**Fusible busway plug-in unit, 200 A, 600 V**

**Who and why**
Plants with overhead busway need to connect, move and isolate machine feeds without rewiring. This is a box that hangs under the busway, taps its bars and feeds one load through a three-pole switch and three fuses, with neutral. One electrician on a ladder installs it; anyone authorised operates it from the floor with a hookstick.

**Goals**
- 1,500 units a year
- Factory cost under US$450 without fuses; tooling budget US$150,000
- Hand force no more than 200 N, for plugging in and for switching
- Mass no more than 23 kg, complete

**Size**
- Within 470 mm wide and 550 mm long
- Hangs no more than 300 mm below the busway rails

**Must fit**
- Busway: two rails, 10.7 mm thick, 111 mm over their outer edges. Tabs 6.35 mm thick end 7 mm below the rails' underside, in 24 mm steps across, alternating between two rows 60 mm apart. The outlet has a locating hole and an interlock slot.
- Fuses: UL 248 class R, 200 A, 600 V, 244 mm long, bodies to 66 mm, blades 28.6 x 4.8 mm; class H must not seat
- Load cable 6 AWG to 250 kcmil, through trade size 2 conduit

**Safety**
- 200 kA fault rating with its fuses
- Switching speed must not depend on the operator
- Earth connects before any phase
- Cannot be hung or removed while ON
- Door opens only at OFF, except with a tool; switch cannot close with the door open
- Padlockable OFF
- At load terminals: 25.4 mm through air between phases, 12.7 mm to the box
- 165 mm wire-bending space for 3/0 AWG (UL 98)

**Environment**
Indoors, dry, Type 1 enclosure.

**Design reasoning**

## What the hand and the rails must carry

The complete unit comes out at 22.8 kg, or 224 N. In normal use an operator pulls down on the handle with 200 N at the line end. The two hooks there share half the weight and all of the pull: (112 + 200) / 2, about 160 N each.

Plugging in is harder. Four contacts, each with two legs pressing at about 75 N, need an estimated 300 to 440 N to go over the tabs. Nobody can push that upward while holding the box, and the limit is 200 N.

## Fuses flat, in line with the switch

An upright fuse fails on height. Its 244 mm plus the 50 mm between rails and box top makes 294 of the allowed 300, with only 6 mm left for clips, insulation and door. Fuses laid across the box would fit, but each phase would then have to cross its neighbours to reach the switch.

So the fuses lie lengthwise, each behind its own switch pole. A 66 mm body plus 26 mm of air gives the pole pitch of 92 mm. The line jaw sits 52.5 mm from the line end, the blade pivot at 105, the fuse clips at 140 and 343, and the lugs behind them. The box is 384 x 430 mm, with room at the left for the switch mechanism.

## Hang first, then plug in

Since a direct push fails, the box is hung first and the contacts are driven up afterwards. A lead screw would do it, but 26 mm of travel at 2 mm pitch takes 13 turns, and its position is hard to see. I choose a crank of 13 mm throw. Half a turn gives 26 mm, and both ends lie at dead centre, so the contacts cannot push it back. Peak torque is 440 N x 13 mm = 5.7 N m. The operating handle has a hexagon in its short end and serves as a 195 mm spanner, so that is about 30 N at the hand before friction.

Withdrawn, the finger tips stand 5.5 mm below the tabs. Driven in, the contact line lies 11 mm past the tabs' ends. The contacts move, so each is joined to its fixed bar by a 70 mm² silicone-insulated lead that flexes.

Four hooks grip the rails. Each is a strap clamp: an M6 bolt draws it down between a heel on the hanger and a tip over the rail. At 1.5 N m the bolt pulls at most about 1,250 N (torque / 0.2d). By the lever, up to 450 N of that reaches the tip, above the 160 N share and the roughly 235 N that each front hook carries while the contacts are driven up. The surplus leaves 0.7 N m for the drag of the bolt's locking patch, which must be measured before release. The hooks are 23MnB4, hardened, and slide 4.5 mm each way when loose.

Beryllium copper springs on the side guards are pressed 3 mm aside by the rails' edges as the box goes on. Earth is therefore made while the contacts are still clear of the tabs.

## A switch that the hand cannot slow

A handle linked straight to the blades would let a slow hand draw an arc. Here the handle turns 50° and swings a bail 26°, which carries a tension spring past centre. The spring then throws a rocker 40°, and a link turns the rotor with its three blades.

The spring has 3.4 mm wire, an 18.6 mm mean coil and 20 coils: 80,000 x 3.4⁴ / (8 x 18.6³ x 20) = 10.4 N/mm. Stretched 21 mm at rest it pulls 220 N, which on a 36.4 mm lever holds the rocker against its stop with 8.0 N m. If the blades stick, a kicker on the bail forces them out late in the stroke.

## Interlocks driven by the same parts

The bail also shifts a slide by 7.6 mm. Its notched flag engages the busway outlet at ON, so a closed switch can be neither hung nor removed. A hook on the handle's inner lever enters a catch on the door unless the switch is at OFF. The catch is screwed on from outside, which gives the tool release. With the door open, a sprung pawl drops in front of that hook and blocks ON. Pins in the load-end fuse clips admit only notched class R blades.

## Copper and insulation

I hold the copper bars and straps to 3.5 A/mm². They are 4 mm thick and mostly 22 mm wide. The narrowest place that carries the full current is the neck of the middle load strap, 15 x 4 mm: 200 / 60 = 3.3 A/mm². Steel back-up springs press the copper contacts, so contact force does not rest only on copper that softens with heat.

Bases, arc chutes and contact housing are BMC, a thermoset that stands heat. Current-carrying joints are bolted metal to metal, never through the moulding. The load lugs are staggered, and L3's is 32 mm taller to take its cable past L1's lug. A straight 250 kcmil cable, 18 mm thick, would still overlap that lug by 1.5 mm, and the lug's protruding screw by more, so the step must grow to clear both.

## What 1,500 a year pays for

The tooling budget rules out press tools for the box. Body, walls, door, levers and bars are laser-cut, and folded where needed, with bends in simple sections and holes clear of them. Tooling goes where shape or count earns it:

- One die forms six switch jaws and six fuse clips a unit, 18,000 a year.
- The contact fingers and back-up springs are stamped.
- The assist cover is embossed, as its stepped form cannot be folded.
- The bases, arc chutes and contact housing are compression moulded, with draft; machining their ribs and seats from laminate would cost more on every unit.

Lugs are sawn from extruded aluminium. Fuses, cable lugs, hinge, pins, studs, screws and most nuts are bought.

## Order of assembly

1. Fit studs, nuts, hubs and bail to the body.
2. Build the switch on its bases on the bench, with rails, rotor and leads, and lift it in from below.
3. Fit the line end wall with crank, carriage, latch and pawl.
4. Draw the leads up through the top, bolt on the contacts and close them in their housing.
5. Add the deck with guards and front hooks, then the load end wall and side cover.
6. Fit fuses, door and handle.

## Check against the brief

- **Width, length:** met; 418 mm (422 as the handle swings) of 470, and 494 mm of 550.
- **Below rails:** met; 255 mm of 300.
- **Busway, fuses, cable, conduit:** made to the sizes given; the fit on the busway is to be tested. Four 250 kcmil cables (THHN) take 1,024 mm², over the 866 mm² that 40% fill allows in trade size 2 EMT. The buyer must be asked for a larger conduit or smaller cables; no answer is in yet.
- **Mass:** just met at nominal size; 22.8 kg against 23, with 22.3 kg of pieces and 0.5 kg of leads. The leads and contacts are heavy, so the door is 2 mm aluminium and the side cover 1.5 mm aluminium. Both in 1.5 mm steel would weigh about 1.5 kg more and miss the limit by 1.3 kg. That leaves 0.2 kg to spare, and the bar that locks the crank and the sheets' thickness tolerance must come out of it, so steel must be trimmed and the first unit must be weighed. The three fuses, 0.75 kg each, can be taken out for hanging, so that the electrician lifts about 20.5 kg.
- **Hand force:** plugging in takes about 30 N plus friction, to be tested. Switching is to be tested at the line end, where I estimate 150 N at the handle greased, but about 200 N dry, so the grease matters. On one of the bail's side hubs the handle would turn only 26°, so the force would nearly double and probably miss the limit. The side hubs therefore have no thread for the handle's screw, and their pegs end flush with the pointers, so that it fits only at the line end.
- **Fault rating, Type 1 enclosure:** to be tested.
- **Switching speed:** set by the spring; to be tested.
- **Earth first:** met by the layout; even with the contacts left driven in, the springs touch about 12 mm earlier.
- **Interlocks, class H rejection:** provided but for one; function to be tested. Missed: none keeps the contacts from being withdrawn or driven in at ON, so the switch must be opened first. A bar moved by the handle's inner lever must lock the crank unless the switch is at OFF. Its way past the carriage, its guides and the stroke that it gets from the lever have still to be worked out. The model below doesn't have it, and must before release.
- **Padlocking:** met; 9 mm holes at the handle.
- **Hookstick:** the handle has a 22 mm eye; its use from the floor is to be tested.
- **Air at load terminals:** met at nominal size; 25.5 mm between phases and 13 mm to the end wall. The margins are only 0.1 and 0.3 mm, but a strap can shift 0.2 mm in its recess and a lug 0.3 mm on its bolts, which can miss both. The gaps must grow, and first units must be measured. A washer on L2's lug comes within 24.5 mm of L3's strap in a straight line, but a rib of the base stands between them.
- **Bending space:** met at the phase lugs; 165.5 mm at the nearest, again with little to spare. Met at the neutral lug, which has 123 mm to the load end wall: the 165 mm is for a cable that leaves through the wall its lug faces, but the neutral's leaves through the left side, where 102 mm is asked (4 in, National Electrical Code, Table 312.6(A)).
- **Cost and tooling:** not costed; pieces and tools must be priced before release. Laser-cut sheet, the shared contact die and sawn lugs serve them.

One more point is open: the 5.5 mm gap at the withdrawn contacts is a plugging clearance, not isolation. For work on the unit it must come off the busway. Because a withdrawn unit looks dead, a warning beside the crank's pointer says so. It also says that the switch must be at OFF before the crank is turned. Widening the gap to the 25.4 mm asked at the load terminals would take 20 mm more travel and as much more height, and about 0.5 kg of added wall would break the mass limit. Whether isolation by removal will do is a question for the buyer, still unanswered.

design.py (build123d, millimetres) builds the pieces and their assembly, and ends with product, the parts list, where each made piece names the folder of its shop programs. Its other words: bodies: what moves as one, the first standing still; joins: how the copies of a body hold; joints: a tree, each at 0 in the pose drawn; after: joints that move first; holds_by: the pair that keeps a setting, or hand, or load; stops: copies that meet at the end of a range; loops: pins that close a linkage; followers: pushed along until they touch; springs: their two ends; order: each copy with the way it comes from, and how far; show: about six seconds of the product at work; stands: false if it is held, hung or bolted down; mounted: what a wall, door or bench holds; comes_out: pulls right out; along: threaded on before the wire is fixed; pushed: stays until it is moved on; part_of: the larger machine; yearly: how many are made in a year; spec: the ratings, loads, sizes and flows of such a product; turn: leaves its place by turning; tools: tool points with their payload; harnesses: wires and cables with their ends, holds and runs, cut to length. Part 1 of 3:

FILE: design.py
from math import asin, atan2, cos, degrees, dist, radians, sin, tan

from build123d import *


# Stock thicknesses and holes. Walls, rails and bases are drawn from the box's datum, the middle of its line end.
SKIN, GUARD, WALL, BRACKET, LEVER, COPPER, DRAFT = 1.5, 2, 2.5, 2.5, 3, 4, 1
PLAY, RUN, TIGHT = 0.25, 0.35, 0.03  # each side of a plate that moves; a cut hole on its pivot; a dowel in its reamed hole
PILOT, WIDE_PILOT, CLINCH5 = 3.8, 4.1, 6.4  # for tapping screws 4.8 in sheet and in thermoset; for clinch nuts
CLEAR3, CLEAR5, SNUG6, CLEAR6, CLEAR8 = 3.2, 5.5, 6.2, 6.6, 8.4

# Box
HALF, LENGTH, TOP, DOOR_Z, FLANGE = 192, 430, 205, 25, 16
DOOR_SKIN, DOOR_OVER, DOOR_LIP = 2, 4.5, 14  # in aluminium
RIM, CEILING, INSIDE = DOOR_Z + DOOR_SKIN, TOP - SKIN, HALF - SKIN
WALL_SCREWS = [(s * x, z) for s in (-1, 1) for x, z in ((154, 196), (184, 165), (184, 64))]
SIDE_Y, SIDE_Z, SIDE_LONG, SIDE_HIGH, SIDE_DEEP = 280, 125, 136, 130, 24
SIDE_SCREWS = [(SIDE_Y + y, SIDE_Z + z) for y in (-43, 43) for z in (-72, 72)]
ACCESSORY_HOLES = [(170, 155), (175, 133), (207, 121)]
HINGE, HINGE_XS, HINGE_SCREW_Z, HINGE_RIVET_Z = (LENGTH + 3, 42.5), (-125, 0, 125), 55, 33.5
CONDUIT, CONDUIT_D = (384, 122), 63.3  # in the left side, for trade size 2 conduit or an M63 gland
EARTH_LUG = (153.5, 406)
WALL_BOND, DOOR_BOND = (-160, 44), (-50, 405)  # flush studs for the door's earth lead

# Busway face, for the maker's own housing: rails 10.7 thick and 111 over their edges, and an outlet whose 6.35 tabs stand 7 below them
DECK_TOP, GUARD_X, GUARD_TOP = TOP + BRACKET, 63, 330
GUARD_SCREWS, DECK_SCREWS = [(x, y) for x in (-80, 80) for y in (24, 54)], [(-90, 197), (90, 197)]
EARTH_RIVET, EARTH_STRIP = (28.5, 320), 1.2
HANGER_HALF, HANGER_TOP, RAIL_SEAT, HANGER_BACK = 90, 262, 255, -5
HANGER_XS, FRONT_HANGER_Z, REAR_HANGER_Z = (-35, 35), 232, 180  # screws
HOOK_X, HOOK_YS, HOOK_ZS, HOOK_BOLT, HOOK_ASIDE = 73, (-16, 443), (DECK_TOP, TOP + LEVER), 40, 4.5
HOOK_WIDE, HOOK_HEEL, HOOK_STEP, HOOK_BACK, HOOK_HIGH, HOOK_CURL = 12, 12.5, 8, 8.5, 60, 160
HOOKS = [(s * HOOK_X, y, z) for y, z in zip(HOOK_YS, HOOK_ZS) for s in (-1, 1)]
NUT_WIDE, NUT_LONG, NUT_HIGH = 11, 16, 6
LOCATOR, LOCATOR_Z, LOCATOR_D, LOCATOR_TIP, LOCATOR_LONG, LOCATOR_CONE, LOCATOR_HOLE, LOCATOR_NOSE = (22, 9), 270, 12, 10, 55, 40, 15, 3
SLIDE_Z, SLIDE_SCREWS, SLIDE_SPACER, DRIVER_X = DECK_TOP + GUARD, [(69.5, 107), (69.5, 158)], 5.25, 80

# Plug assist
ASSIST = (40, 107.5)
THROW, CRANK_T, CRANK_PIN_D = 13, 6, 8
STEP_HIGH, PAD_HIGH = 2, 8
COVER_SCREWS = [(-63, 196), (63, 196)]
COVER_RIVETS = [(-66, 158.5), (-16, 78.5), (88, 78.5), (88, 137)]
STEP_RIVET = (5, 177.5)
GUIDES, GUIDE_STUD = [(5, 121.5), (58, 148), (58, 94)], (-35, 148)
HEX_AF, HEX_HIGH = 19, 10
SHAFT_D, SHAFT_LONG, SQUARE, SQUARE_END, SPIGOT_D, CLIP_AT, CLIP_D, CLIP_WIDE = 14, 14, 11, 11.6, 8, 3.9, 12, 1.35
COVER_OUTLINE = [(-72, 202, 1), (-72, 152, 1), (-21.5, 152, 34), (-21.5, 72, 1), (94.5, 72, 1), (94.5, 202, 1)]
COVER_HOLES = [(CLEAR5, 0, COVER_SCREWS), (CLEAR3, 0, COVER_RIVETS), (5.2, STEP_HIGH, [GUIDES[0], STEP_RIVET]), (SHAFT_D + RUN, PAD_HIGH, [ASSIST])]
HEX_SEAT = CLIP_AT + PAD_HIGH
WARNING = (37.5, 155)  # on the cover's pad, above the pointer
BUSH_D, BUSH_NECK, BUSH_RIM, BUSH_LONG, BUSH_BORE = 9, LEVER + 2 * PLAY, 16, 5.5, 5.2
RUNNER_Y = WALL + STEP_HIGH + PLAY  # carriage, latch and pawl run on washers, clear of the wall

# Stabs
STABS, STAB_Z = [(-36, 101), (-12, 41), (12, 101), (36, 41)], 204  # L1, L2, L3, N
STAB_Y, STAB_WIDE, STAB_LONG, STAB_FLOOR = 89, 107, 128, 187
STAB_ROOT, SHUT_OFF = 1.5, 5  # inside corners, about half the wall; lean of the rear face, where the lanes open
MOUTH_WIDE, MOUTH_LONG = 22, 15
CHEEK_X, EAR_X, EAR_Y, EAR_Z, EAR_LONG, EAR_HIGH = 74, 60, 71, 184, 44, 6
STAB_SCREWS = [(s * EAR_X, EAR_Y + v) for s in (-1, 1) for v in (-14, 14)]
FINGER, STRAP_WIDE = 2, 22
LIGHT_LEAF, STOUT_LEAF, LEAF_WIDE, STAB_LEAF_WIDE = 1, 1.5, 12, 18  # the contacts' back-up springs
CONE6, CONE8, HEAD8 = 1.5, 2, 8  # conical washers, pressed flat; an M8 cap screw's head
PALM, BARREL_D, BARREL_AT, RING_LONG, LEAD_WAY = 2, 16.5, 8.5, 38, 14.4  # cable lugs DIN 46234 8-70, as crimped

# Door latch, and the pawl that bars ON while the door is open
LATCH, LATCH_STOP, LATCH_ANCHOR, LATCH_TAIL, LATCH_SWING = (15.5, 56), (4, 38.5), (-25, 40), (15.5, 72), 15
LATCH_SCREW, LATCH_COIL, LATCH_WIRE, SLEEVE_D, SLEEVE_LONG = 3, 6, 0.9, 6, 6
PAWL, PAWL_LONG, PAWL_WIDE, PAWL_LIFT, STOP_STUD = (-70, 47), 55, 12, 19, 4
SPRING_YS, SPRING_NUT_Y = (12.3, 13.3), 14

# Handle and bail
AXIS_Z = 133
HANDLE, HANDLE_ANGLE, HANDLE_SWING, HANDLE_WIDE, HANDLE_FACE, HANDLE_LEG = (-125, AXIS_Z), -21.5, 50, 38, 35, 22.5
BAIL, BAIL_X, BAIL_T, BAIL_RISE, TONGUE = (120, AXIS_Z), 179, 5, 17, 107
BAIL_WIDE, KICKER_AT, KICKER_DROP, KICKER_WIDE = 44, 138, 40, 26
HUB_D, COLLAR_D, COLLAR, HUB_LONG = 34, 40, 10.2, 16.5
PEG_AT, PEG_D, PEG_SLOT, SHORT_PEG = 12, 6, 6.4, 18
HUB_IN = HALF - BAIL_X
HUB_OUT = HUB_LONG - HUB_IN
PEGS, HUB_SCREWS = [(0, -PEG_AT), (0, PEG_AT)], [(-PEG_AT, 0), (PEG_AT, 0)]
PADLOCK_D, PADLOCK_OUT, TAB_RIVETS = 9, 21, [(27, -1), (27, 14)]
FORK_WIDE, FORK_ANGLE, STOP_AT, STOP_D, STOP_LONG = 32, 180 - HANDLE_SWING / 2, 54, 14, 15
TONGUE_X = BAIL_T / 2 - BAIL_X
BAIL_TILT = degrees(asin((HANDLE[0] - TONGUE_X) * tan(radians(HANDLE_SWING / 2)) / TONGUE))
STOP_ARM, STOP_ANGLE, STOP_END, STOP_RIVETS = 84, -63.5, 20, [(131, 42), (183, 42)]
CATCH_SCREWS = [(HANDLE[0] - x, 16) for x in (14, 26)]
POST_D, POST_LONG, GROOVE_D, GROOVE_AT, GROOVE_WIDE, TENON_D, TENON = 18, 18, 8, 14.4, 3.8, 12, 1.5

# Switch and fuses
POLES, LANE = (-92, 0, 92), -24.5
BASE_TOP, BASE_WALL, BASE_ROOT, BASE_HALF, BASE_SPLIT, SEAT_Z, SEAT_RIM, SCREW_HOLE = 135, 4, 2, 139, 328, 125, 2, 12.5
JAW, JAW_WIDE, JAW_REACH, JAW_PINCH, BLADE, HINGE_PITCH = 1.5, 25, 25, 0.25, 4.8, 35
ROTOR, ROTOR_BAR, BAR_SEAT, BAR_AT, ROTOR_PIN = (105, SEAT_Z - COPPER - JAW_REACH), 14, 14.1, 26, 3
LINE_JAW_Y, LINE_CLIP_Y, LOAD_CLIP_Y = 52.5, ROTOR[0] + HINGE_PITCH, 343  # clips for UL 248 class R, 200 A, 600 V
REJECT_AT, REJECT_D = 26, 4  # UL 4248-12 rejection pin
BAR_SCREWS, PEDESTAL, TERMINAL_Y, TERMINAL_Z = [(0, 75), (LANE, 190)], (LANE, 320), 300, 172
HINGE_SCREWS = [(22, ROTOR[0] + HINGE_PITCH / 2 + v) for v in (-8, 8)]
BARRIER, BARRIER_YS = 1.5, (67, 197)
CHUTE_Y, CHUTE_SCREWS, SPLITTERS, FLUE_WIDE, FLUE = 26, [(-24, 14), (24, 14)], (-33, -40, -47, -54), 22, 5
NEUTRAL_X, NEUTRAL_SCREWS, NEUTRAL_STUD, NEUTRAL_LUG = 109, [(126, 220), (126, 280)], (130, 250), (290, TERMINAL_Z)
LEAD_ANGLES = (315, 280, 230, 200)  # of the cable lugs on the bars
LUG_WIDE, LUG_LONG, LUG_HIGH, LUG_BORE, LUG_BORE_AT, LUG_CORNER = 24, 28, 42, 17, 17.5, 1.5  # UL 486, 6 AWG to 250 kcmil
LUG_HOLES, LUG_THREAD = (-8.5, 8.5), 31  # two fixings take the torque of its screw, which runs down to the bore's floor
LUG_STEP, LUG_TAPPED = 32, 12  # L3's lug is a step taller, so that its cable passes L1's; depth of the fixings' threads
LOAD_LUGS = [(-11, 402.5), (43, 376), (97, 402.5)]  # they face the conduit across 165 or more, UL 98's bending space for 3/0 AWG
LOAD_SCREWS = [[(-92, 361), (-40, 402.5)], [(-22, 358), (36, 358)], [(96, 361), (96, 383)]]
RAIL_X, STUD_X, FOOT_X = 145.5, 159, 131
STUD_YS, FOOT_YS = {-1: (62, 190, 326), 1: (62, 190, 350)}, {-1: (33, 300, 352), 1: (33, 318, 376, 408)}  # left and right
TOGGLE_ANGLE, TOGGLE_ARM, ROCKER_AT, ROCKER_ARM, ROCKER_WIDE, ROCKER_SWING = -10, 164, 144, 100, 26, 40
LINK_ARM, LINK_LAG, CRANK_ARM, CRANK_ANGLE = 38, 115, 25, 66
MAIN_COIL, MAIN_WIRE = 22, 3.4


def polar(radius, angle, centre=(0, 0)):
    return centre[0] + radius * cos(radians(angle)), centre[1] + radius * sin(radians(angle))


def bearing(a, b):
    return degrees(atan2(b[1] - a[1], b[0] - a[0]))


STOP_LEAD = degrees(asin((FORK_WIDE + STOP_D) / 2 / STOP_AT))
HANDLE_STOP = polar(STOP_AT, FORK_ANGLE + HANDLE_SWING + STOP_LEAD, HANDLE)
ROCKER, ROCKER_ANGLE = polar(ROCKER_AT, TOGGLE_ANGLE, BAIL), TOGGLE_ANGLE + 180 + ROCKER_SWING / 2
BAIL_POST, ROCKER_POST = polar(TOGGLE_ARM, TOGGLE_ANGLE - BAIL_TILT, BAIL), polar(ROCKER_ARM, ROCKER_ANGLE, ROCKER)
CRANK_PIN, ROCKER_PIN = polar(CRANK_ARM, CRANK_ANGLE, ROTOR), polar(LINK_ARM, ROCKER_ANGLE + LINK_LAG, ROCKER)
DRIVER_HEAD = polar(BAIL_RISE, 90 - BAIL_TILT, BAIL)
SLIDE_TRAVEL, BAR_END = 2 * (DRIVER_HEAD[0] - BAIL[0]), RAIL_X - PLAY
SLIDE_SLOTS = [(x, y - SLIDE_TRAVEL / 2) for x, y in SLIDE_SCREWS]
MAIN_ENDS = [polar((GROOVE_D + MAIN_WIRE) / 2, bearing(b, a), a) for a, b in ((BAIL_POST, ROCKER_POST), (ROCKER_POST, BAIL_POST))]
SPRING_X, MAIN_SPRING = PLAY - RAIL_X - GROOVE_AT, dist(*MAIN_ENDS)
LATCH_SPRING = dist(LATCH_ANCHOR, LATCH_TAIL) + LATCH_SCREW + LATCH_WIRE
PAWL_TAIL, PAWL_STOP = polar(dist(LATCH_ANCHOR, LATCH_TAIL), 186, LATCH_ANCHOR), (PAWL[0] - 28, PAWL[1] - (PAWL_WIDE + STOP_STUD) / 2)
CATCH_TOP = PAWL[1] + (PAWL[0] - HANDLE[0] - BRACKET / 2) * tan(radians(PAWL_LIFT)) - PAWL_WIDE / 2 / cos(radians(PAWL_LIFT))
TAILS = [(x, y, z) for (x, z), y in zip((LATCH_TAIL, PAWL_TAIL), SPRING_YS)]
EARTH_PIN, EARTH_SCREW = [(EARTH_LUG[0] + u, EARTH_LUG[1]) for u in LUG_HOLES]
RAIL_STUDS, FEET = ([(s * x, y) for s in (-1, 1) for y in ys[s]] for x, ys in ((STUD_X, STUD_YS), (FOOT_X, FOOT_YS)))
ROTOR_PINS = [s * (BAR_END - LEVER - ROTOR_PIN / 2) for s in (-1, 1)] + [x + s * (BLADE + ROTOR_PIN) / 2 for x in POLES for s in (-1, 1)]
TERMINALS = [*[(x + LANE, TERMINAL_Y) for x in POLES], NEUTRAL_STUD]


# Work planes: level is x, y and faces up; front is x, z and faces the line end; side is y, z and faces right.
def level(z):
    return Plane.XY.offset(z)


def front(y):
    return Plane.XZ.offset(-y)


def side(x):
    return Plane.YZ.offset(x)


def on(plane, point=(0, 0), angle=0):
    return plane.location * Location((*point, 0), angle)


def under(plane, point=(0, 0), angle=0):
    return on(plane, point, angle) * Rot(180, 0, 0)


LOCK_TAB = on(front(0), HANDLE, HANDLE_ANGLE + 180 + HANDLE_SWING)
STAB_REAR = Plane((0, STAB_Y + STAB_LONG / 2, STAB_FLOOR), z_dir=(0, *polar(-1, SHUT_OFF)))


# Features of the part that is being built
def outline(*corners):
    """A polygon in the sketch that is being drawn; a corner is (u, v) or (u, v, radius)."""
    with BuildSketch() as polygon:
        with BuildLine():
            Polyline([corner[:2] for corner in corners], close=True)
        make_face()
        for u, v, radius in (corner for corner in corners if len(corner) == 3):
            fillet(polygon.vertices().sort_by_distance((u, v, 0))[0], radius)
    add(polygon.sketch)


def plate(plane, thick, *corners, mode=Mode.ADD):
    with BuildSketch(plane) as face:
        outline(*corners)
    extrude(face.sketch, thick, dir=plane.z_dir, mode=mode)


def fold(plane, wide, thick, *points, radius=None):
    """Extrudes a bent section. The metal lies left of the points; bends have a radius of one thickness if none is given."""
    inner, path = radius or thick, [Vector(point) for point in points]
    lefts = [Vector(0, 0, 1).cross(b - a).normalized() for a, b in zip(path, path[1:])]
    near, far = [], []
    for p, a, b in zip(path, lefts[:1] + lefts, lefts + lefts[-1:]):
        q, turn = p + (a + b) * (thick / (1 + a.dot(b))), a.cross(b).Z
        near.append((p.X, p.Y, inner + thick * (turn > 0))[:2 if a is b else 3])
        far.append((q.X, q.Y, inner + thick * (turn < 0))[:2 if a is b else 3])
    plate(plane, wide, *near, *reversed(far))


def u_strip(wide, thick, radius, hole, *leg):
    """A strip bent to a U that opens downward, with a hole in its back. The points run along the inside of one leg, from its tip."""
    fold(front(wide / 2), wide, thick, *[(-x, z) for x, z in leg], *reversed(leg), radius=radius)
    holes(level(leg[-1][1]), hole, (0, 0), reach=thick)


def pads(plane, high, size, *points, taper=0, mode=Mode.ADD):
    """Extrudes a circle (diameter) or a rounded rectangle (wide, long, radius) at each point."""
    with BuildSketch(plane) as faces, Locations(*points):
        RectangleRounded(*size) if isinstance(size, tuple) else Circle(size / 2)
    extrude(faces.sketch, high, taper=taper, mode=mode)


def holes(plane, size, *points, reach=6):
    """Cuts through the sheet that lies within reach of the plane."""
    pads(plane.offset(-reach), 2 * reach, size, *points, mode=Mode.SUBTRACT)


def arm(a, b, wide, mode=Mode.ADD):
    """A round-ended bar or slot in the sketch that is being drawn."""
    SlotCenterPoint((Vector(a) + Vector(b)) / 2, b, wide, mode=mode)


def bow(centre, radius, start, sweep, wide, mode=Mode.ADD):
    """The same along an arc."""
    with BuildLine() as path:
        CenterArc(centre, radius, start, sweep)
    SlotArc(path.edge(), wide, mode=mode)


def round_roots(piece, z, radius):
    """Rounds a moulding's inside corners that lie on the level z or rise from it."""
    normals = {}
    for face in piece.faces():
        for edge in face.edges():
            if any(abs(end.Z - z) < 0.01 for end in edge.vertices()):
                normals.setdefault(edge, []).append(face.normal_at(edge @ 0.5))
    fillet([edge for edge, n in normals.items() if n[0].dot(n[-1]) < 0.9 and piece.part.is_inside(edge @ 0.5 + (n[0] - n[-1]) / 20)], radius)


def turned(*corners):
    """Revolves an outline of (radius, z) about z."""
    with BuildSketch(Plane.XZ) as section:
        outline(*corners)
    revolve(section.sketch, Axis.Z)


# Enclosure
def make_body():
    edge = WALL + 2 * SKIN
    with BuildPart() as body:
        fold(front(LENGTH / 2), LENGTH / 2 - edge, SKIN, (HALF, RIM), (HALF, TOP), (0, TOP))
        fold(side(0), HALF - 4, SKIN, (10, TOP), (WALL, TOP), (WALL, TOP - FLANGE))
        fold(level(RIM), TOP - 4 - RIM, SKIN, (HALF - FLANGE, WALL), (HALF, WALL), (HALF, 10))
        with Locations(on(front(0), (HALF - 10, TOP - 10), 45)):
            Box(20, 0.8, 2 * (WALL + SKIN), mode=Mode.SUBTRACT)  # mitre between the flanges
        holes(front(WALL), PILOT, *WALL_SCREWS, *COVER_SCREWS)
        mirror(about=front(LENGTH / 2))
        plate(level(CEILING), SKIN, (0, 20), (72, 20, 4), (72, 86, 4), (86, 86, 4), (86, 185, 4), (72, 185, 4), (72, 200, 4), (0, 200),
              mode=Mode.SUBTRACT)
        holes(level(TOP), CLINCH5, *GUARD_SCREWS, *DECK_SCREWS)
        holes(side(HALF), HUB_D + RUN, BAIL)
        mirror(about=Plane.YZ)
        holes(level(TOP), 6, *RAIL_STUDS)
        holes(side(-HALF), CONDUIT_D, CONDUIT)
        holes(level(TOP), CLEAR6, EARTH_SCREW)
        holes(level(TOP), STOP_STUD, EARTH_PIN)  # flush stud
        holes(side(HALF), (SIDE_LONG - 16, SIDE_HIGH - 10, 6), (SIDE_Y, SIDE_Z))  # way to the neutral lug
        holes(side(HALF), PILOT, *SIDE_SCREWS)
        holes(side(HALF), 4.2, *STOP_RIVETS)
        holes(side(HALF), 3, *ACCESSORY_HOLES)
    return body.part


def end_wall(plane):
    pads(plane, WALL, (2 * HALF - 3, TOP - 1 - RIM, 1), (0, (TOP - 1 + RIM) / 2))
    holes(plane, CLEAR5, *WALL_SCREWS)


def make_line_end_wall():
    with BuildPart() as wall:
        end_wall(front(WALL))
        holes(front(0), CLEAR5, *COVER_SCREWS)
        holes(front(0), CLEAR3, *COVER_RIVETS, LATCH_STOP, LATCH_ANCHOR)
        holes(front(0), BUSH_BORE, *GUIDES, STEP_RIVET, LATCH)
        holes(front(0), 5, PAWL, GUIDE_STUD)  # these studs and the next lie flush
        holes(front(0), STOP_STUD, PAWL_STOP)
        holes(front(0), HUB_D + RUN, HANDLE)
        holes(front(0), SNUG6, HANDLE_STOP)
        holes(front(0), SPIGOT_D + RUN, ASSIST)
        holes(Plane(LOCK_TAB), 4.2, *TAB_RIVETS)
        holes(Plane(LOCK_TAB), (6, 30, 0.5), (37, 6.5))
        with BuildSketch(front(WALL)):
            bow(ASSIST, THROW, 91, 178, 8.45)  # its ends stop the crank pin at IN and OUT
        extrude(amount=WALL, mode=Mode.SUBTRACT)
    return wall.part


def make_load_end_wall():
    with BuildPart() as wall:
        end_wall(front(LENGTH))
        holes(front(LENGTH), CLEAR6, *[(x, REAR_HANGER_Z) for x in HANGER_XS])
        holes(front(LENGTH), 5, WALL_BOND)
        holes(front(LENGTH), CLINCH5, *[(x, HINGE_SCREW_Z) for x in HINGE_XS])
    return wall.part


def make_door():
    half, near, far, lip, bend = HALF + DOOR_OVER, -DOOR_OVER, LENGTH + DOOR_OVER, DOOR_Z + DOOR_LIP, 2 * DOOR_SKIN
    first, last = near + DOOR_SKIN + 0.5, far - DOOR_SKIN - 0.5
    with BuildPart() as door:
        fold(front(far - bend), far - near - 2 * bend, DOOR_SKIN, (-half, lip), (-half, DOOR_Z), (half, DOOR_Z), (half, lip))
        fold(side(bend - half), 2 * (half - bend), DOOR_SKIN, (near, lip), (near, DOOR_Z), (far, DOOR_Z), (far, lip))
        for y in (near + DOOR_SKIN, far):  # the lips run on to close the corners
            plate(front(y), DOOR_SKIN, (-half, DOOR_Z + bend + 1), (half, DOOR_Z + bend + 1), (half, lip), (-half, lip))
        for x in (-half, half - DOOR_SKIN):
            plate(side(x), DOOR_SKIN, (first, DOOR_Z + bend + 1), (last, DOOR_Z + bend + 1), (last, lip), (first, lip))
        holes(level(DOOR_Z), (44, LEVER + 5, 0.5), (-8.5, RUNNER_Y + 3 * PLAY))  # wider toward the lip, for the door's swing
        holes(level(DOOR_Z), CLEAR5, *CATCH_SCREWS)
        holes(level(DOOR_Z), 5, DOOR_BOND)
        holes(front(far), CLEAR3, *[(x, HINGE_RIVET_Z) for x in HINGE_XS])
    return door.part


def make_door_catch():  # its top lifts the pawl, and the translator's hook lies in its window unless at OFF
    x = HANDLE[0] + BRACKET / 2
    with BuildPart() as catch:
        fold(front(26), 20, BRACKET, (x - 35, RIM), (x, RIM), (x, CATCH_TOP))
        holes(side(x), (8, 13, 0.5), (HUB_IN + LEVER / 2, PAWL[1] - 1))
        holes(level(RIM), CLINCH5, *CATCH_SCREWS)  # unscrewed from outside, it frees the door at ON
    return catch.part


def make_latch():
    plane, barb = front(RUNNER_Y + LEVER), DOOR_Z - 1.5
    with BuildPart() as latch:
        plate(plane, LEVER, (-14, -8, 6), (19.5, barb, 0.8), (11, barb), (11, 28, 2), (24, 34, 6), (24, 60, 6), (19.5, 66, 3),
              (19.5, 76.5, 3.5), (11.5, 76.5, 3.5), (11.5, 63, 2), (-14, 32, 8))
        with BuildSketch(plane):
            bow(LATCH, dist(LATCH, LATCH_STOP), bearing(LATCH, LATCH_STOP) + 0.8, LATCH_SWING - 1.6, SLEEVE_D + 0.6)
        extrude(amount=LEVER, mode=Mode.SUBTRACT)
        holes(plane, BUSH_D + RUN, LATCH)
        holes(plane, CLEAR3, LATCH_TAIL)
        holes(plane, 10, (-5.5, 13.5))  # for a padlock
    return latch.part


def make_pawl():  # with the door open its tab drops in front of the translator's hook
    plane, lifted = front(RUNNER_Y + LEVER), Plane(Pos(PAWL[0], RUNNER_Y, PAWL[1]) * Rot(0, PAWL_LIFT, 0))
    end = -PAWL_LONG - LEVER / 2
    with BuildPart() as pawl:
        fold(lifted.offset(-PAWL_WIDE / 2), PAWL_WIDE, LEVER, (end, 17), (end, 0), (0, 0))
        with BuildSketch(plane):
            arm(PAWL, PAWL_TAIL, 9)
        extrude(amount=LEVER)
        pads(plane, LEVER, 18, PAWL)
        holes(plane, BUSH_D + RUN, PAWL)
        holes(plane, CLEAR3, PAWL_TAIL)
    return pawl.part


def make_side_cover():
    long, high = SIDE_LONG / 2, SIDE_HIGH / 2
    with BuildPart() as cover:
        fold(side(2 * SKIN - long), SIDE_LONG - 4 * SKIN, SKIN, (high + 14, SKIN), (high, SKIN), (high, SIDE_DEEP), (0, SIDE_DEEP))
        fold(front(high - 2 * SKIN), high - 2 * SKIN, SKIN, (long, 0), (long, SIDE_DEEP), (-long, SIDE_DEEP), (-long, 0))
        for x in (-long, long - SKIN):  # the walls run on to close the corners
            plate(side(x), SKIN, (0, 0), (high, 0), (high, SIDE_DEEP - 4), (0, SIDE_DEEP - 4))
        plate(front(high), SKIN, (2 - long, 4), (long - 2, 4), (long - 2, SIDE_DEEP - 4), (2 - long, SIDE_DEEP - 4))
        mirror(about=Plane.XZ)
        holes(level(0), CLEAR5, *[(y - SIDE_Y, z - SIDE_Z) for y, z in SIDE_SCREWS])
    return cover.part


# Busway face
def make_deck():
    x, y = LOCATOR
    with BuildPart() as deck:
        pads(level(TOP), BRACKET, (204, 198, 2), (0, 112))
        fold(side(-56), 112, BRACKET, (HANGER_BACK, 246), (HANGER_BACK, TOP), (20, TOP))
        fold(side(x - 15), 34, BRACKET, (y + 9, LOCATOR_Z), (HANGER_BACK, LOCATOR_Z), (HANGER_BACK, 240))
        holes(level(TOP), (STAB_WIDE + 3, STAB_LONG + 5, 3), (0, STAB_Y + 1))
        holes(level(TOP), CLEAR5, *DECK_SCREWS, *GUARD_SCREWS)
        holes(level(TOP), (8.6, 9.5 + SLIDE_TRAVEL, 4), *SLIDE_SLOTS)
        holes(front(HANGER_BACK), CLEAR6, *[(x, FRONT_HANGER_Z) for x in HANGER_XS])
        holes(level(LOCATOR_Z), CLEAR5, LOCATOR)
    return deck.part


def make_right_guard():
    x = GUARD_X - GUARD
    with BuildPart() as guard:
        fold(front(77), 64, GUARD, (x + 19, GUARD_TOP - 2), (x, GUARD_TOP), (x, DECK_TOP), (90, DECK_TOP))
        plate(level(DECK_TOP), GUARD, (72, 13), (100, 13, 2), (100, 140, 2), (79, 140, 2), (79, 168, 2), (57, 168, 2), (57, 82, 2), (72, 82, 2))
        holes(level(DECK_TOP), CLEAR5, *GUARD_SCREWS)
        holes(level(DECK_TOP), (10, 11 + SLIDE_TRAVEL, 4), *SLIDE_SLOTS)
        holes(side(x), 4.2, EARTH_RIVET)
        holes(side(x), (13, 7.5, 0.5), (EARTH_RIVET[0], EARTH_RIVET[1] - 10.5))
        holes(side(x), 3, (31, 229))
    return guard.part


def make_left_guard():
    return mirror(make_right_guard(), about=Plane.YZ)


def make_earth_spring():  # the rail's edge presses its tip 3 aside before the stabs touch
    with BuildPart() as spring:
        fold(front(6), 12, EARTH_STRIP, (0, 6), (0, -7.5), (-5.5, -14.5), (-10.5, -58), (-9.2, -65), radius=2 * EARTH_STRIP)
        holes(side(0), 4.2, (0, 0))
    return spring.part


def hook_slots(y):  # a loosened hook slides outward to pass the rail, and inward over it
    holes(level(TOP), (2 * HOOK_ASIDE + 6.2, CLEAR6, 2), (-HOOK_X, y), (HOOK_X, y))


def make_front_hanger():
    y = 2 * HOOK_YS[0] - HANGER_BACK
    with BuildPart() as hanger:
        fold(side(-HANGER_HALF), 2 * HANGER_HALF, BRACKET, (y, HANGER_TOP), (y, TOP), (HANGER_BACK, TOP), (HANGER_BACK, RAIL_SEAT))
        fillet(hanger.edges().filter_by(Axis.Y).group_by(Axis.Z)[-1], 3)
        holes(front(y), (10, 20, 4), (-56, RAIL_SEAT + 10), (56, RAIL_SEAT + 10))  # seats for the rails' lips
        holes(front(HANGER_BACK), CLEAR6, *[(x, FRONT_HANGER_Z) for x in HANGER_XS])
        hook_slots(HOOK_YS[0])
    return hanger.part


def make_rear_hanger():
    y = LENGTH + 26
    with BuildPart() as hanger:
        fold(side(0), HANGER_HALF, LEVER, (LENGTH + 2 * LEVER, TOP), (y, TOP), (y, 220))
        fold(side(0), 55, LEVER, (y - 10, HOOK_ZS[1]), (LENGTH, HOOK_ZS[1]), (LENGTH, REAR_HANGER_Z - 10))
        plate(front(y), LEVER, (0, 215), (HANGER_HALF, 215), (HANGER_HALF, HANGER_TOP, 3), (66, HANGER_TOP, 1), (66, RAIL_SEAT, 1),
              (46, RAIL_SEAT, 1), (46, 224, 2), (0, 224))
        mirror(about=Plane.YZ)
        holes(front(LENGTH), CLEAR6, *[(x, REAR_HANGER_Z) for x in HANGER_XS])
        hook_slots(HOOK_YS[1])
    return hanger.part


def make_hook():  # a strap clamp: the bolt pulls between the tip on the rail and a heel on the hanger
    reach = 2 * LEVER * tan(radians(HOOK_CURL / 2))
    apex = -HOOK_BACK, HOOK_HIGH + reach
    with BuildPart() as hook:
        fold(front(HOOK_WIDE / 2), HOOK_WIDE, LEVER, (HOOK_HEEL, 0), (HOOK_HEEL, HOOK_STEP), (-HOOK_BACK, HOOK_STEP), apex,
             polar(reach + LEVER, 90 + HOOK_CURL, apex))
        holes(level(HOOK_STEP), CLEAR6, (0, 0))
    return hook.part


def make_nut_plate():  # too long to turn beside a hook or in a jaw
    with BuildPart() as nut:
        Box(NUT_WIDE, NUT_LONG, NUT_HIGH, align=(Align.CENTER, Align.CENTER, Align.MIN))
        holes(level(0), 6, (0, 0))
    return nut.part


def make_locator():
    with BuildPart() as locator:
        turned((0, 0), (LOCATOR_D / 2, 0), (LOCATOR_D / 2, LOCATOR_CONE), (LOCATOR_TIP / 2, LOCATOR_LONG), (0, LOCATOR_LONG))
        fillet(locator.edges().filter_by(GeomType.CIRCLE).sort_by(Axis.Z)[-1], LOCATOR_NOSE)
        pads(level(0), LOCATOR_HOLE, PILOT, (0, 0), mode=Mode.SUBTRACT)
    return locator.part


def make_interlock_slide():  # its flag enters a slot of the outlet, between the rails
    x, near, far = 46, 98, 124.5
    with BuildPart() as slide:
        fold(front(far), far - near, LEVER, (x, 230), (x, SLIDE_Z), (70, SLIDE_Z))
        plate(level(SLIDE_Z), LEVER, (62, 85, 3), (79, 85, 5), (79, 168, 3), (62, 168, 3))
        plate(side(x), LEVER, (near, 225), (far, 225), (far, 277.5, 1), (114.5, 277.5, 1), (114.5, 289, 1), (128, 289, 1), (128, 304, 3),
              (103, 304, 2), (103, 280.5, 1), (near, 278.5, 1))
        holes(level(SLIDE_Z), CLINCH5, *SLIDE_SCREWS)
    return slide.part


def make_slide_driver():
    top, (y, z) = SLIDE_Z - SLIDE_SPACER, DRIVER_HEAD
    with BuildPart() as driver:
        fold(front(180), 81, BRACKET, (DRIVER_X + BRACKET, top - 16), (DRIVER_X + BRACKET, top), (60, top))
        plate(level(top), -BRACKET, (60, 66, 3), (71, 66, 3), (71, 100), (60, 100))  # a long runner keeps the slide from cocking
        plate(side(DRIVER_X), BRACKET, (y - 12, top - 16), (y - 3, z + 5), (y - 3, z), (y + 3, z), (y + 3, z + 5), (y + 12, top - 16))
        pads(side(DRIVER_X), BRACKET, 10, DRIVER_HEAD)
        holes(level(top), CLEAR5, *SLIDE_SCREWS)
    return driver.part


# Plug assist
def make_emboss(lift, high, taper, *corners):
    with BuildPart() as emboss:
        with BuildSketch(front(-lift)):
            outline(*corners)
            if lift:
                offset(amount=lift * tan(radians(45 - taper / 2)))
        extrude(amount=high, taper=taper)
        plate(front(-lift), -20, (-100, 45), (125, 45), (125, 235), (-100, 235))
        fillet(emboss.faces().filter_by(Axis.Y).sort_by(Axis.Y)[1].inner_wires().edges(), 3 * SKIN - lift)
        fillet(emboss.edges().group_by(Axis.Y)[0], 2 * SKIN + lift)
    return emboss.part


def make_cover_form(lift):
    """The solid behind the cover's inner face (lift 0) or outer face (lift SKIN): a low step, and a pad over the crank."""
    with BuildPart() as form:
        add(make_emboss(lift, STEP_HIGH, 55, (-56, 220, 6), (-56, 163, 10), (-11, 159, 36), (-11, 79, 12), (56, 79, 6), (56, 220, 6)))
        add(make_emboss(lift, PAD_HIGH, 40, (13, 191, 11), (13, 76.5, 11), (74, 76.5, 22), (90, 101, 16), (57, 191, 11)))
    return form.part


def make_assist_cover():
    with BuildPart() as cover:
        plate(front(1), 12, *COVER_OUTLINE)
        add(make_cover_form(SKIN), mode=Mode.INTERSECT)
        add(make_cover_form(0), mode=Mode.SUBTRACT)
        for d, high, points in COVER_HOLES:
            holes(front(-high), d, *points)
    return cover.part


def make_assist_shaft():  # for a 3/4 in spanner, or the handle's hexagon; its square drives the crank, its long flat the pointer
    with BuildPart() as shaft:
        with Locations((0, 0, -CLIP_AT - CLIP_WIDE)):
            Box(SQUARE, SQUARE, SHAFT_LONG, align=(Align.CENTER, Align.CENTER, Align.MAX))
        pads(level(0), -CLIP_AT - CLIP_WIDE, CLIP_D, (0, 0))
        pads(level(0), -CLIP_AT, SHAFT_D, (0, 0))
        pads(level(0), -SQUARE_END, SHAFT_D, (0, 0), mode=Mode.INTERSECT)
        split(bisect_by=side(-SQUARE / 2))
        pads(level(0), -SHAFT_LONG, SPIGOT_D, (0, 0))
        chamfer(shaft.edges().sort_by(Axis.Z)[0], 0.3)
        add(make_nut(0, HEX_AF, HEX_HIGH))
    return shaft.part


def make_assist_pointer():
    with BuildPart() as pointer:
        with BuildSketch():
            Circle(14)
            Polygon(polar(14, -50), (22.5, 0), polar(14, 50), align=None)
            with BuildSketch(mode=Mode.SUBTRACT):
                Circle(SHAFT_D / 2 + 0.1)
                split(bisect_by=side(-SQUARE / 2 - 0.1))
        extrude(amount=SKIN)
    return pointer.part


def make_assist_crank():
    with BuildPart() as crank:
        with BuildSketch():
            Circle(14)
            arm((0, 0), (-THROW, 0), 16)
        extrude(amount=CRANK_T)
        holes(level(0), (SQUARE + 0.2, SQUARE + 0.2, 1), (0, 0))
        holes(level(0), CRANK_PIN_D - TIGHT, (-THROW, 0))
    return crank.part


def make_carriage():  # two cheeks, each with a ledge for the stab base
    top, root, end, low = 188, RUNNER_Y + 2 * LEVER, EAR_Y + EAR_LONG / 2, EAR_Z - LEVER
    inner, start = CHEEK_X - 2 * LEVER, end - EAR_LONG
    with BuildPart() as carriage:
        fold(level(152), top - 152, LEVER, (0, RUNNER_Y), (CHEEK_X, RUNNER_Y), (CHEEK_X, 19))
        fold(front(end), EAR_LONG, LEVER, (EAR_X - 8, low), (CHEEK_X, low), (CHEEK_X, top))
        plate(side(CHEEK_X), -LEVER, (root, 166), (19, 166), (36, low), (start - 2, low), (start - 2, EAR_Z + LEVER), (end, EAR_Z + LEVER),
              (end, 200, 3), (26, 200, 3), (14, top), (root, top))
        holes(level(EAR_Z), CLINCH5, *STAB_SCREWS)
        mirror(about=Plane.YZ)
        fold(level(82), top - 82, LEVER, (46, RUNNER_Y), (CHEEK_X, RUNNER_Y), (CHEEK_X, 19))
        plate(front(RUNNER_Y + LEVER), LEVER, (-inner, top), (-inner, 122, 6), (-50, 105, 6), (inner, 105), (inner, top))
        holes(front(RUNNER_Y), (BUSH_D + 0.5, BUSH_D + 2 * THROW + 2, 4.5), *[(x, z + THROW) for x, z in (*GUIDES, GUIDE_STUD)])
        holes(front(RUNNER_Y), (THROW + 12, CRANK_PIN_D + RUN, 4), (ASSIST[0] - THROW / 2, ASSIST[1] + THROW))
        holes(front(RUNNER_Y), (9, 30, 4), (STEP_RIVET[0], STEP_RIVET[1] + 10))  # clears a rivet's head
    return carriage.part


def make_bush():
    with BuildPart() as bush:
        pads(level(0), BUSH_NECK, BUSH_D, (0, 0))
        pads(level(BUSH_NECK), BUSH_LONG - BUSH_NECK, BUSH_RIM, (0, 0))
        holes(level(0), BUSH_BORE, (0, 0))
    return bush.part


def make_stab_room():
    """A cell for each stab and, from it to the rear, a lane that holds its lead against a fault's forces; two pockets even the walls."""
    floor, roof, end = level(STAB_FLOOR), STAB_Z + PLAY - STAB_FLOOR, STAB_Y + STAB_LONG / 2 + 5
    with BuildPart() as room:
        for x, y in STABS:
            half = [(LEAD_WAY / 2, y), (LEAD_WAY / 2, end - MOUTH_LONG), (MOUTH_WIDE / 2, end)]  # it flares where the lead flexes
            with BuildSketch(floor) as lane:
                outline(*[(x + u, v) for u, v in half], *[(x - u, v) for u, v in reversed(half)])
            extrude(lane.sketch, roof, taper=DRAFT / 2)
            pads(floor, roof, (BARREL_D + 2, RING_LONG + 2, 2), (x, y + RING_LONG / 2 + 1), taper=DRAFT / 2)
        pads(floor, roof, (16, 56, 3), (-40, 57), (12, 57), taper=DRAFT)
        fillet(room.edges().group_by(Axis.Z)[-1], STAB_ROOT)
        pads(floor, 70, (27, 23.6, STAB_ROOT), *STABS, taper=DRAFT / 2)
        split(bisect_by=STAB_REAR)
    return room.part


def stab_ears(z, high):
    pads(level(z), high, (2 * EAR_X + 15, EAR_LONG, 3), (0, EAR_Y), taper=DRAFT)
    holes(level(z), CLEAR5, *STAB_SCREWS)


def stab_slab(z, high, mode=Mode.ADD):
    pads(level(z), high, (STAB_WIDE, STAB_LONG, 3), (0, STAB_Y), taper=DRAFT / 2, mode=mode)


def make_stab_base():
    with BuildPart() as base:
        pads(level(STAB_FLOOR), DECK_TOP - STAB_FLOOR, 2 * STAB_LONG, (0, STAB_Y))
        pads(level(DECK_TOP), 47, (33, 30, 4.5), *STABS, taper=DRAFT / 2)
        round_roots(base, DECK_TOP, STAB_ROOT)
        stab_slab(STAB_FLOOR, 70, Mode.INTERSECT)  # the outer roots run out over its edge
        split(bisect_by=STAB_REAR)
        stab_ears(STAB_FLOOR, EAR_HIGH)
        round_roots(base, STAB_FLOOR + EAR_HIGH, STAB_ROOT)
        add(make_stab_room(), mode=Mode.SUBTRACT)
    return base.part


def make_stab_cover():  # shuts cells and lanes from below; its pads take the stabs' thrust
    with BuildPart() as cover:
        stab_slab(EAR_Z, STAB_FLOOR - EAR_Z)
        stab_ears(EAR_Z, STAB_FLOOR - EAR_Z)
        pads(level(STAB_FLOOR), STAB_Z - PALM - CONE8 - STOUT_LEAF - HEAD8 - STAB_FLOOR, (26.5, 23, STAB_ROOT), *STABS, taper=DRAFT)
        pads(level(EAR_Z), -8, (97, 4, 1.5), (0, 41), (0, 86), taper=DRAFT)
        round_roots(cover, EAR_Z, STAB_ROOT)
    return cover.part


def make_stab_finger():
    inside = STRAP_WIDE / 2 - FINGER - 0.5
    with BuildPart() as finger:
        u_strip(STRAP_WIDE, FINGER, FINGER, CLEAR8, (5.5, -64.5), (2, -55), (inside, -14), (inside, -FINGER))
    return finger.part


def make_back_up(wide, thick, hole, back, knee, tip):
    """A steel spring that presses a contact's legs together. It straddles washer and conductor, and so keeps the contact from turning."""
    half = STRAP_WIDE / 2 + 0.15
    with BuildPart() as spring:
        u_strip(wide, thick, 1.5 * thick, hole, tip, (half, knee), (half, back))
    return spring.part


def make_stab_spring():
    return make_back_up(STAB_LEAF_WIDE, STOUT_LEAF, CLEAR8, PALM + CONE8, -16, (4.8, -50))


# Handle and bail
def make_side_hub():  # it has no thread for the handle's screw, so that the handle fits only at the line end
    with BuildPart() as hub:
        pads(level(0), HUB_LONG, HUB_D, (0, 0))
        pads(level(0), COLLAR, COLLAR_D, (0, 0))
        holes(level(0), 6, *HUB_SCREWS, reach=HUB_LONG)
        holes(level(0), PEG_D - TIGHT, *PEGS, reach=HUB_LONG)
    return hub.part


def make_hub():
    with BuildPart() as hub:
        add(make_side_hub())
        holes(level(0), 6, (0, 0), reach=HUB_LONG)
    return hub.part


def make_hub_washer():
    return make_ring(HUB_D + RUN, COLLAR_D + 1, LEVER)


def peg_seats(plane):
    """A hole for the first peg, and a slot that grips the second across and takes up the scatter of their distance."""
    holes(plane, PEG_D - TIGHT, PEGS[0])
    with BuildSketch(plane) as slot, Locations(PEGS[1]):
        SlotOverall(PEG_SLOT, PEG_D - TIGHT, rotation=90)
    extrude(slot.sketch, BRACKET, mode=Mode.SUBTRACT)


def make_pointer():
    with BuildPart() as pointer:
        plate(level(0), BRACKET, (-59, 0, 1), (-20, -20, 1), (20, -20, 1), (20, 20, 1), (-20, 20, 1))
        peg_seats(level(0))
    return pointer.part


def make_handle():
    seat, face, leg, short, long = HUB_OUT + BRACKET, HANDLE_FACE, HANDLE_LEG, -62, 133
    with BuildPart() as handle:
        fold(front(HANDLE_WIDE / 2), HANDLE_WIDE, LEVER, (short, face), (-leg, face), (-leg, seat), (leg, seat), (leg, face), (long, face),
             radius=1.5 * LEVER)
        pads(level(face), LEVER, HANDLE_WIDE, (short, 0), (long, 0))
        holes(level(face), 22, (long, 0))  # hookstick eye
        with BuildSketch(level(face)), Locations((short, 0)):
            RegularPolygon(HEX_AF / 2 + 0.2, 6, major_radius=False, rotation=30)  # spanner for the plug assist
        extrude(amount=LEVER, mode=Mode.SUBTRACT)
        holes(level(seat), PEG_D + 0.2, *PEGS)
        holes(level(seat), CLEAR6, (0, 0))
        holes(side(-leg), PADLOCK_D, (0, PADLOCK_OUT))
    return handle.part


def make_lock_plate():  # its channel swings over the lock tab at OFF
    with BuildPart() as lock:
        fold(front(HANDLE_WIDE / 2), HANDLE_WIDE, BRACKET, (-46, 8), (-46, 32.3), (-25.2, 32.3), (-25.2, HUB_OUT), (20, HUB_OUT))
        peg_seats(level(HUB_OUT))
        holes(level(HUB_OUT), CLEAR6, (0, 0))
        holes(side(-35), PADLOCK_D, (0, PADLOCK_OUT), reach=15)
    return lock.part


def make_lock_tab():
    with BuildPart() as tab:
        fold(front(21), 29, BRACKET, (20.5, -WALL - BRACKET), (39.5, -WALL - BRACKET), (39.5, 31))
        fillet(tab.edges().filter_by(Axis.X).group_by(Axis.Z)[-1], 5)
        holes(level(-WALL), 4.2, *TAB_RIVETS)
        holes(side(38), PADLOCK_D, (0, PADLOCK_OUT))
    return tab.part


def make_translator():  # fork for the bail, stop arm and door hook
    with BuildPart() as translator:
        with BuildSketch():
            Circle(22)
            for angle, long in ((FORK_ANGLE, 62), (FORK_ANGLE + HANDLE_SWING + 2 * STOP_LEAD, 56)):
                with Locations(Rot(0, 0, angle) * Pos(long / 2, 0)):
                    RectangleRounded(long, FORK_WIDE, 2)
            arm(polar(48, FORK_ANGLE), polar(70, FORK_ANGLE), 13.8, Mode.SUBTRACT)
            arm((0, 0), polar(82, 288), 18)
            bow((0, 0), AXIS_Z - PAWL[1], 228, 60, 10)
        extrude(amount=LEVER)
        holes(level(0), SNUG6, polar(PEG_AT, HANDLE_ANGLE), polar(-PEG_AT, HANDLE_ANGLE))
    return translator.part


def make_bail():
    top, post, stop = BAIL_RISE + BAIL_T / 2, polar(TOGGLE_ARM, TOGGLE_ANGLE), polar(STOP_ARM, STOP_ANGLE)
    kicker = Plane((0, *polar(KICKER_DROP, TOGGLE_ANGLE - 90, polar(KICKER_AT, TOGGLE_ANGLE))), (1, 0, 0), (0, *polar(-1, TOGGLE_ANGLE)))
    with BuildPart() as bail:
        fold(front(BAIL_WIDE / 2), BAIL_WIDE, BAIL_T, (BAIL_X, -20), (BAIL_X, top), (-BAIL_X, top), (-BAIL_X, -20))
        fold(kicker, KICKER_WIDE, BAIL_T, (-BAIL_X, KICKER_DROP), (-BAIL_X, -BAIL_T), (-RAIL_X - 5, -BAIL_T))
        # If the spring has not thrown the rocker by the last fifth of the stroke, the kicker's finger forces it open
        plate(kicker.offset(KICKER_WIDE / 2), KICKER_WIDE / 2, (-STUD_X, -BAIL_T), (LEVER - RAIL_X, -BAIL_T), (LEVER - RAIL_X, 0), (-STUD_X, 0))
        with BuildSketch(side(-BAIL_X)):
            Polygon((-TONGUE, -4), (15 - TONGUE, -4), (-BAIL_WIDE / 2, -20), (0, -20), (0, 4), (-TONGUE, 4), align=None)
            with Locations((-TONGUE, 0)):
                Circle(6)
            arm((0, -12), post, 32)
        with BuildSketch(side(BAIL_X - BAIL_T)):
            arm((4, -10), stop, 24)
            with Locations(stop):
                Circle(STOP_END)
        extrude(amount=BAIL_T)
        holes(side(0), SNUG6, *HUB_SCREWS, reach=BAIL_X)
        holes(side(-BAIL_X), TENON_D + 0.2, post)
        holes(level(top), (6, 10.8, 0.5), (DRIVER_X + BRACKET / 2, 0))
    return bail.part


def make_stop_bracket():  # its ears stop the bail at ON and at OFF
    first = polar(STOP_ARM, STOP_ANGLE - BAIL_TILT, BAIL)[0] - STOP_END - BRACKET - 0.3
    last = polar(STOP_ARM, STOP_ANGLE + BAIL_TILT, BAIL)[0] + STOP_END + BRACKET + 0.3
    with BuildPart() as bracket:
        fold(level(34), 40, BRACKET, (INSIDE - 20, first), (INSIDE, first), (INSIDE, last), (INSIDE - 20, last))
        holes(side(INSIDE), 4.2, *STOP_RIVETS)
    return bracket.part


def make_post():  # its tenon is plug-welded
    with BuildPart() as post:
        pads(level(0), POST_LONG, POST_D, (0, 0))
        holes(level(GROOVE_AT), POST_D, (0, 0), reach=GROOVE_WIDE / 2)
        pads(level(0), POST_LONG, GROOVE_D, (0, 0))
        pads(level(0), -TENON, TENON_D, (0, 0))
    return post.part


# Switch, all of it. Pivots, posts and the rocker's track get lithium grease; blades, jaws and stabs contact grease.
def make_rail(hand):
    out, edge, studs, feet = RAIL_X + BRACKET, BASE_TOP - 6, STUD_YS[hand], FOOT_YS[hand]
    with BuildPart() as rail:
        with BuildSketch(side(RAIL_X)):
            with Locations((feet[0] - 9, edge)):
                Rectangle(feet[-1] - feet[0] + 18, 24, align=(Align.MIN, Align.MAX))
            arm(ROTOR, (ROTOR[0], 110), 36)
            if hand < 0:
                outline((142, 68, 10), (195, 68, 10), (229, 105), (229, edge), (204, 180), (164, 180, 10), (142, edge))
                arm(ROCKER, (ROCKER[0], 112), ROCKER_WIDE)
                bow(ROCKER, ROCKER_ARM, ROCKER_ANGLE - 0.25, 0.5 - ROCKER_SWING, POST_D + 1, Mode.SUBTRACT)  # its ends stop the rocker
        extrude(amount=BRACKET)
        for y in studs:
            fold(front(y + 14), 28, BRACKET, (STUD_X + 9, CEILING), (RAIL_X, CEILING), (RAIL_X, 180 if (hand, y) == (-1, studs[1]) else edge))
        for y in feet:
            fold(front(y + 9), 18, BRACKET, (out, edge), (out, BASE_TOP + BRACKET), (FOOT_X - 8, BASE_TOP + BRACKET))
        holes(level(CEILING), CLEAR6, *[(STUD_X, y) for y in studs])
        holes(level(BASE_TOP), CLEAR5, *[(FOOT_X, y) for y in feet])
        holes(side(out), 5, *([ROTOR, ROCKER] if hand < 0 else [ROTOR]))
    return rail.part


def make_right_rail():
    return make_rail(1)


def make_left_rail():
    return mirror(make_rail(-1), about=Plane.YZ)


def make_rocker():
    with BuildPart() as rocker:
        with BuildSketch():
            arm((0, 0), (ROCKER_ARM, 0), ROCKER_WIDE)
            with Locations((ROCKER_ARM, 0)):
                Circle(16)
            arm((0, 0), polar(LINK_ARM, LINK_LAG), 20)
        extrude(amount=LEVER)
        holes(level(0), BUSH_D + RUN, (0, 0))
        holes(level(0), TENON_D + 0.2, (ROCKER_ARM, 0))
        holes(level(0), 5, polar(LINK_ARM, LINK_LAG))
    return rocker.part


def make_link():
    eyes = (0, 0), (dist(CRANK_PIN, ROCKER_PIN), 0)
    with BuildPart() as link:
        with BuildSketch():
            arm(*eyes, 13)
            with Locations(*eyes):
                Circle(8.5)
        extrude(amount=LEVER)
        holes(level(0), BUSH_D + RUN, *eyes)
    return link.part


def bar_seat():
    with Locations((-BAR_AT, 0)):
        Box(BAR_SEAT, BAR_SEAT, 12, mode=Mode.SUBTRACT)


def make_rotor_crank():
    with BuildPart() as crank:
        with BuildSketch():
            arm((0, 0), (-BAR_AT, 0), 28)
            arm((0, 0), polar(CRANK_ARM, CRANK_ANGLE), 20)
        extrude(amount=LEVER)
        holes(level(0), BUSH_D + RUN, (0, 0))
        holes(level(0), 5, polar(CRANK_ARM, CRANK_ANGLE))
        bar_seat()
    return crank.part


def make_rotor_bar():
    with BuildPart() as bar:
        Box(2 * BAR_END, ROTOR_BAR, ROTOR_BAR)
        holes(level(0), ROTOR_PIN, *[(x, 0) for x in ROTOR_PINS], reach=ROTOR_BAR)  # spring pins place blades and cranks
    return bar.part


def make_blade():
    with BuildPart() as blade:
        plate(level(0), BLADE, (11, -12, 11), (11, 12, 11), (-41, 16), (-62, 20, 3), (-64, 4, 6), (-38, -16, 8))
        bar_seat()
    return blade.part


def make_jaw():  # line jaw, hinge jaw and fuse clip
    with BuildPart() as jaw:
        u_strip(JAW_WIDE, JAW, 2 * JAW, SNUG6, (BLADE / 2 + 3, -36), (BLADE / 2, -30), (BLADE / 2, -19), (11.45, -JAW))
    return jaw.part


def make_rejection_clip():  # its pin, fast in one leg and free in the other, lets in only a class R fuse's notched blade
    with BuildPart() as clip:
        add(make_jaw())
        holes(side(-BLADE / 2), REJECT_D, (0, -REJECT_AT), reach=2)
        holes(side(BLADE / 2), REJECT_D + 1, (0, -REJECT_AT), reach=2)
    return clip.part


def make_jaw_spring(thick=LIGHT_LEAF):
    return make_back_up(LEAF_WIDE, thick, SNUG6, COPPER + CONE6, -8, (BLADE / 2 + JAW, -22))


def make_clip_spring():
    return make_jaw_spring(STOUT_LEAF)


def make_hinge_strap():  # an ear holds it to the base, so that no joint is clamped through the moulding
    middle, ear = ROTOR[0] + HINGE_PITCH / 2, HINGE_SCREWS[0][0]
    with BuildPart() as strap:
        pads(level(0), COPPER, (STRAP_WIDE, HINGE_PITCH + JAW_WIDE, 3), (0, middle))
        pads(level(0), COPPER, (ear, 20, 1), (ear / 2, middle))
        pads(level(0), COPPER, (14, 30, 3), (ear, middle))
        holes(level(0), SNUG6, (0, ROTOR[0]), (0, LINE_CLIP_Y))
        holes(level(0), CLEAR5, *HINGE_SCREWS)
    return strap.part


def load_strap_outline(n):
    arms = [[(-81, 366, 8), (-50, 390.5, 8), (3, 390.5, 2), (3, 414.5, 2), (-55, 414.5, 12), (-103, 376, 12)],
            [(11, 350, 1), (45, 350, 5), (57, 364, 5), (57, 388, 2), (29, 388, 2), (29, 377, 2), (11, 365, 8), (-29, 365, 3), (-29, 350, 3), (-11, 350, 1)],
            [(103, 350, 2), (111, 358, 3), (111, 414.5, 2), (83, 414.5, 2), (83, 358, 2), (81, 355, 2)]]
    outline(*[(POLES[n] + s * STRAP_WIDE / 2, LOAD_CLIP_Y - JAW_WIDE / 2, 3) for s in (-1, 1)], *arms[n])

def make_load_strap(n):
    with BuildPart() as strap:
        with BuildSketch():
            load_strap_outline(n)
        extrude(amount=COPPER)
        holes(level(0), SNUG6, LOAD_BOLTS[n])
        holes(level(0), CLEAR6, *[(LOAD_LUGS[n][0] + u, LOAD_LUGS[n][1]) for u in LUG_HOLES])
        holes(level(0), CLEAR5, *LOAD_SCREWS[n])
    return strap.part


def make_line_bar():  # screwed down beside its jaw, half way, and behind its terminal
    half, first, riser, top = STRAP_WIDE / 2, CHUTE_Y + 10, TERMINAL_Y - 26, TERMINAL_Z - COPPER
    with BuildPart() as bar:
        plate(level(BASE_TOP), COPPER, (-half, first, 1), (half, first, 1), (half, 100, 10), (LANE + half, 135, 10), (LANE + half, 150),
              (LANE - half, 150), (LANE - half, 128, 10), (-half, 93, 10))
        fold(side(LANE - half), STRAP_WIDE, COPPER, (150, BASE_TOP), (riser, BASE_TOP), (riser, top), (BASE_SPLIT, top))
        holes(level(BASE_TOP), SNUG6, (0, LINE_JAW_Y))
        holes(level(BASE_TOP), CLEAR5, *BAR_SCREWS)
        holes(level(top), CLEAR5, PEDESTAL)
        holes(level(top), 8, (LANE, TERMINAL_Y))
    return bar.part
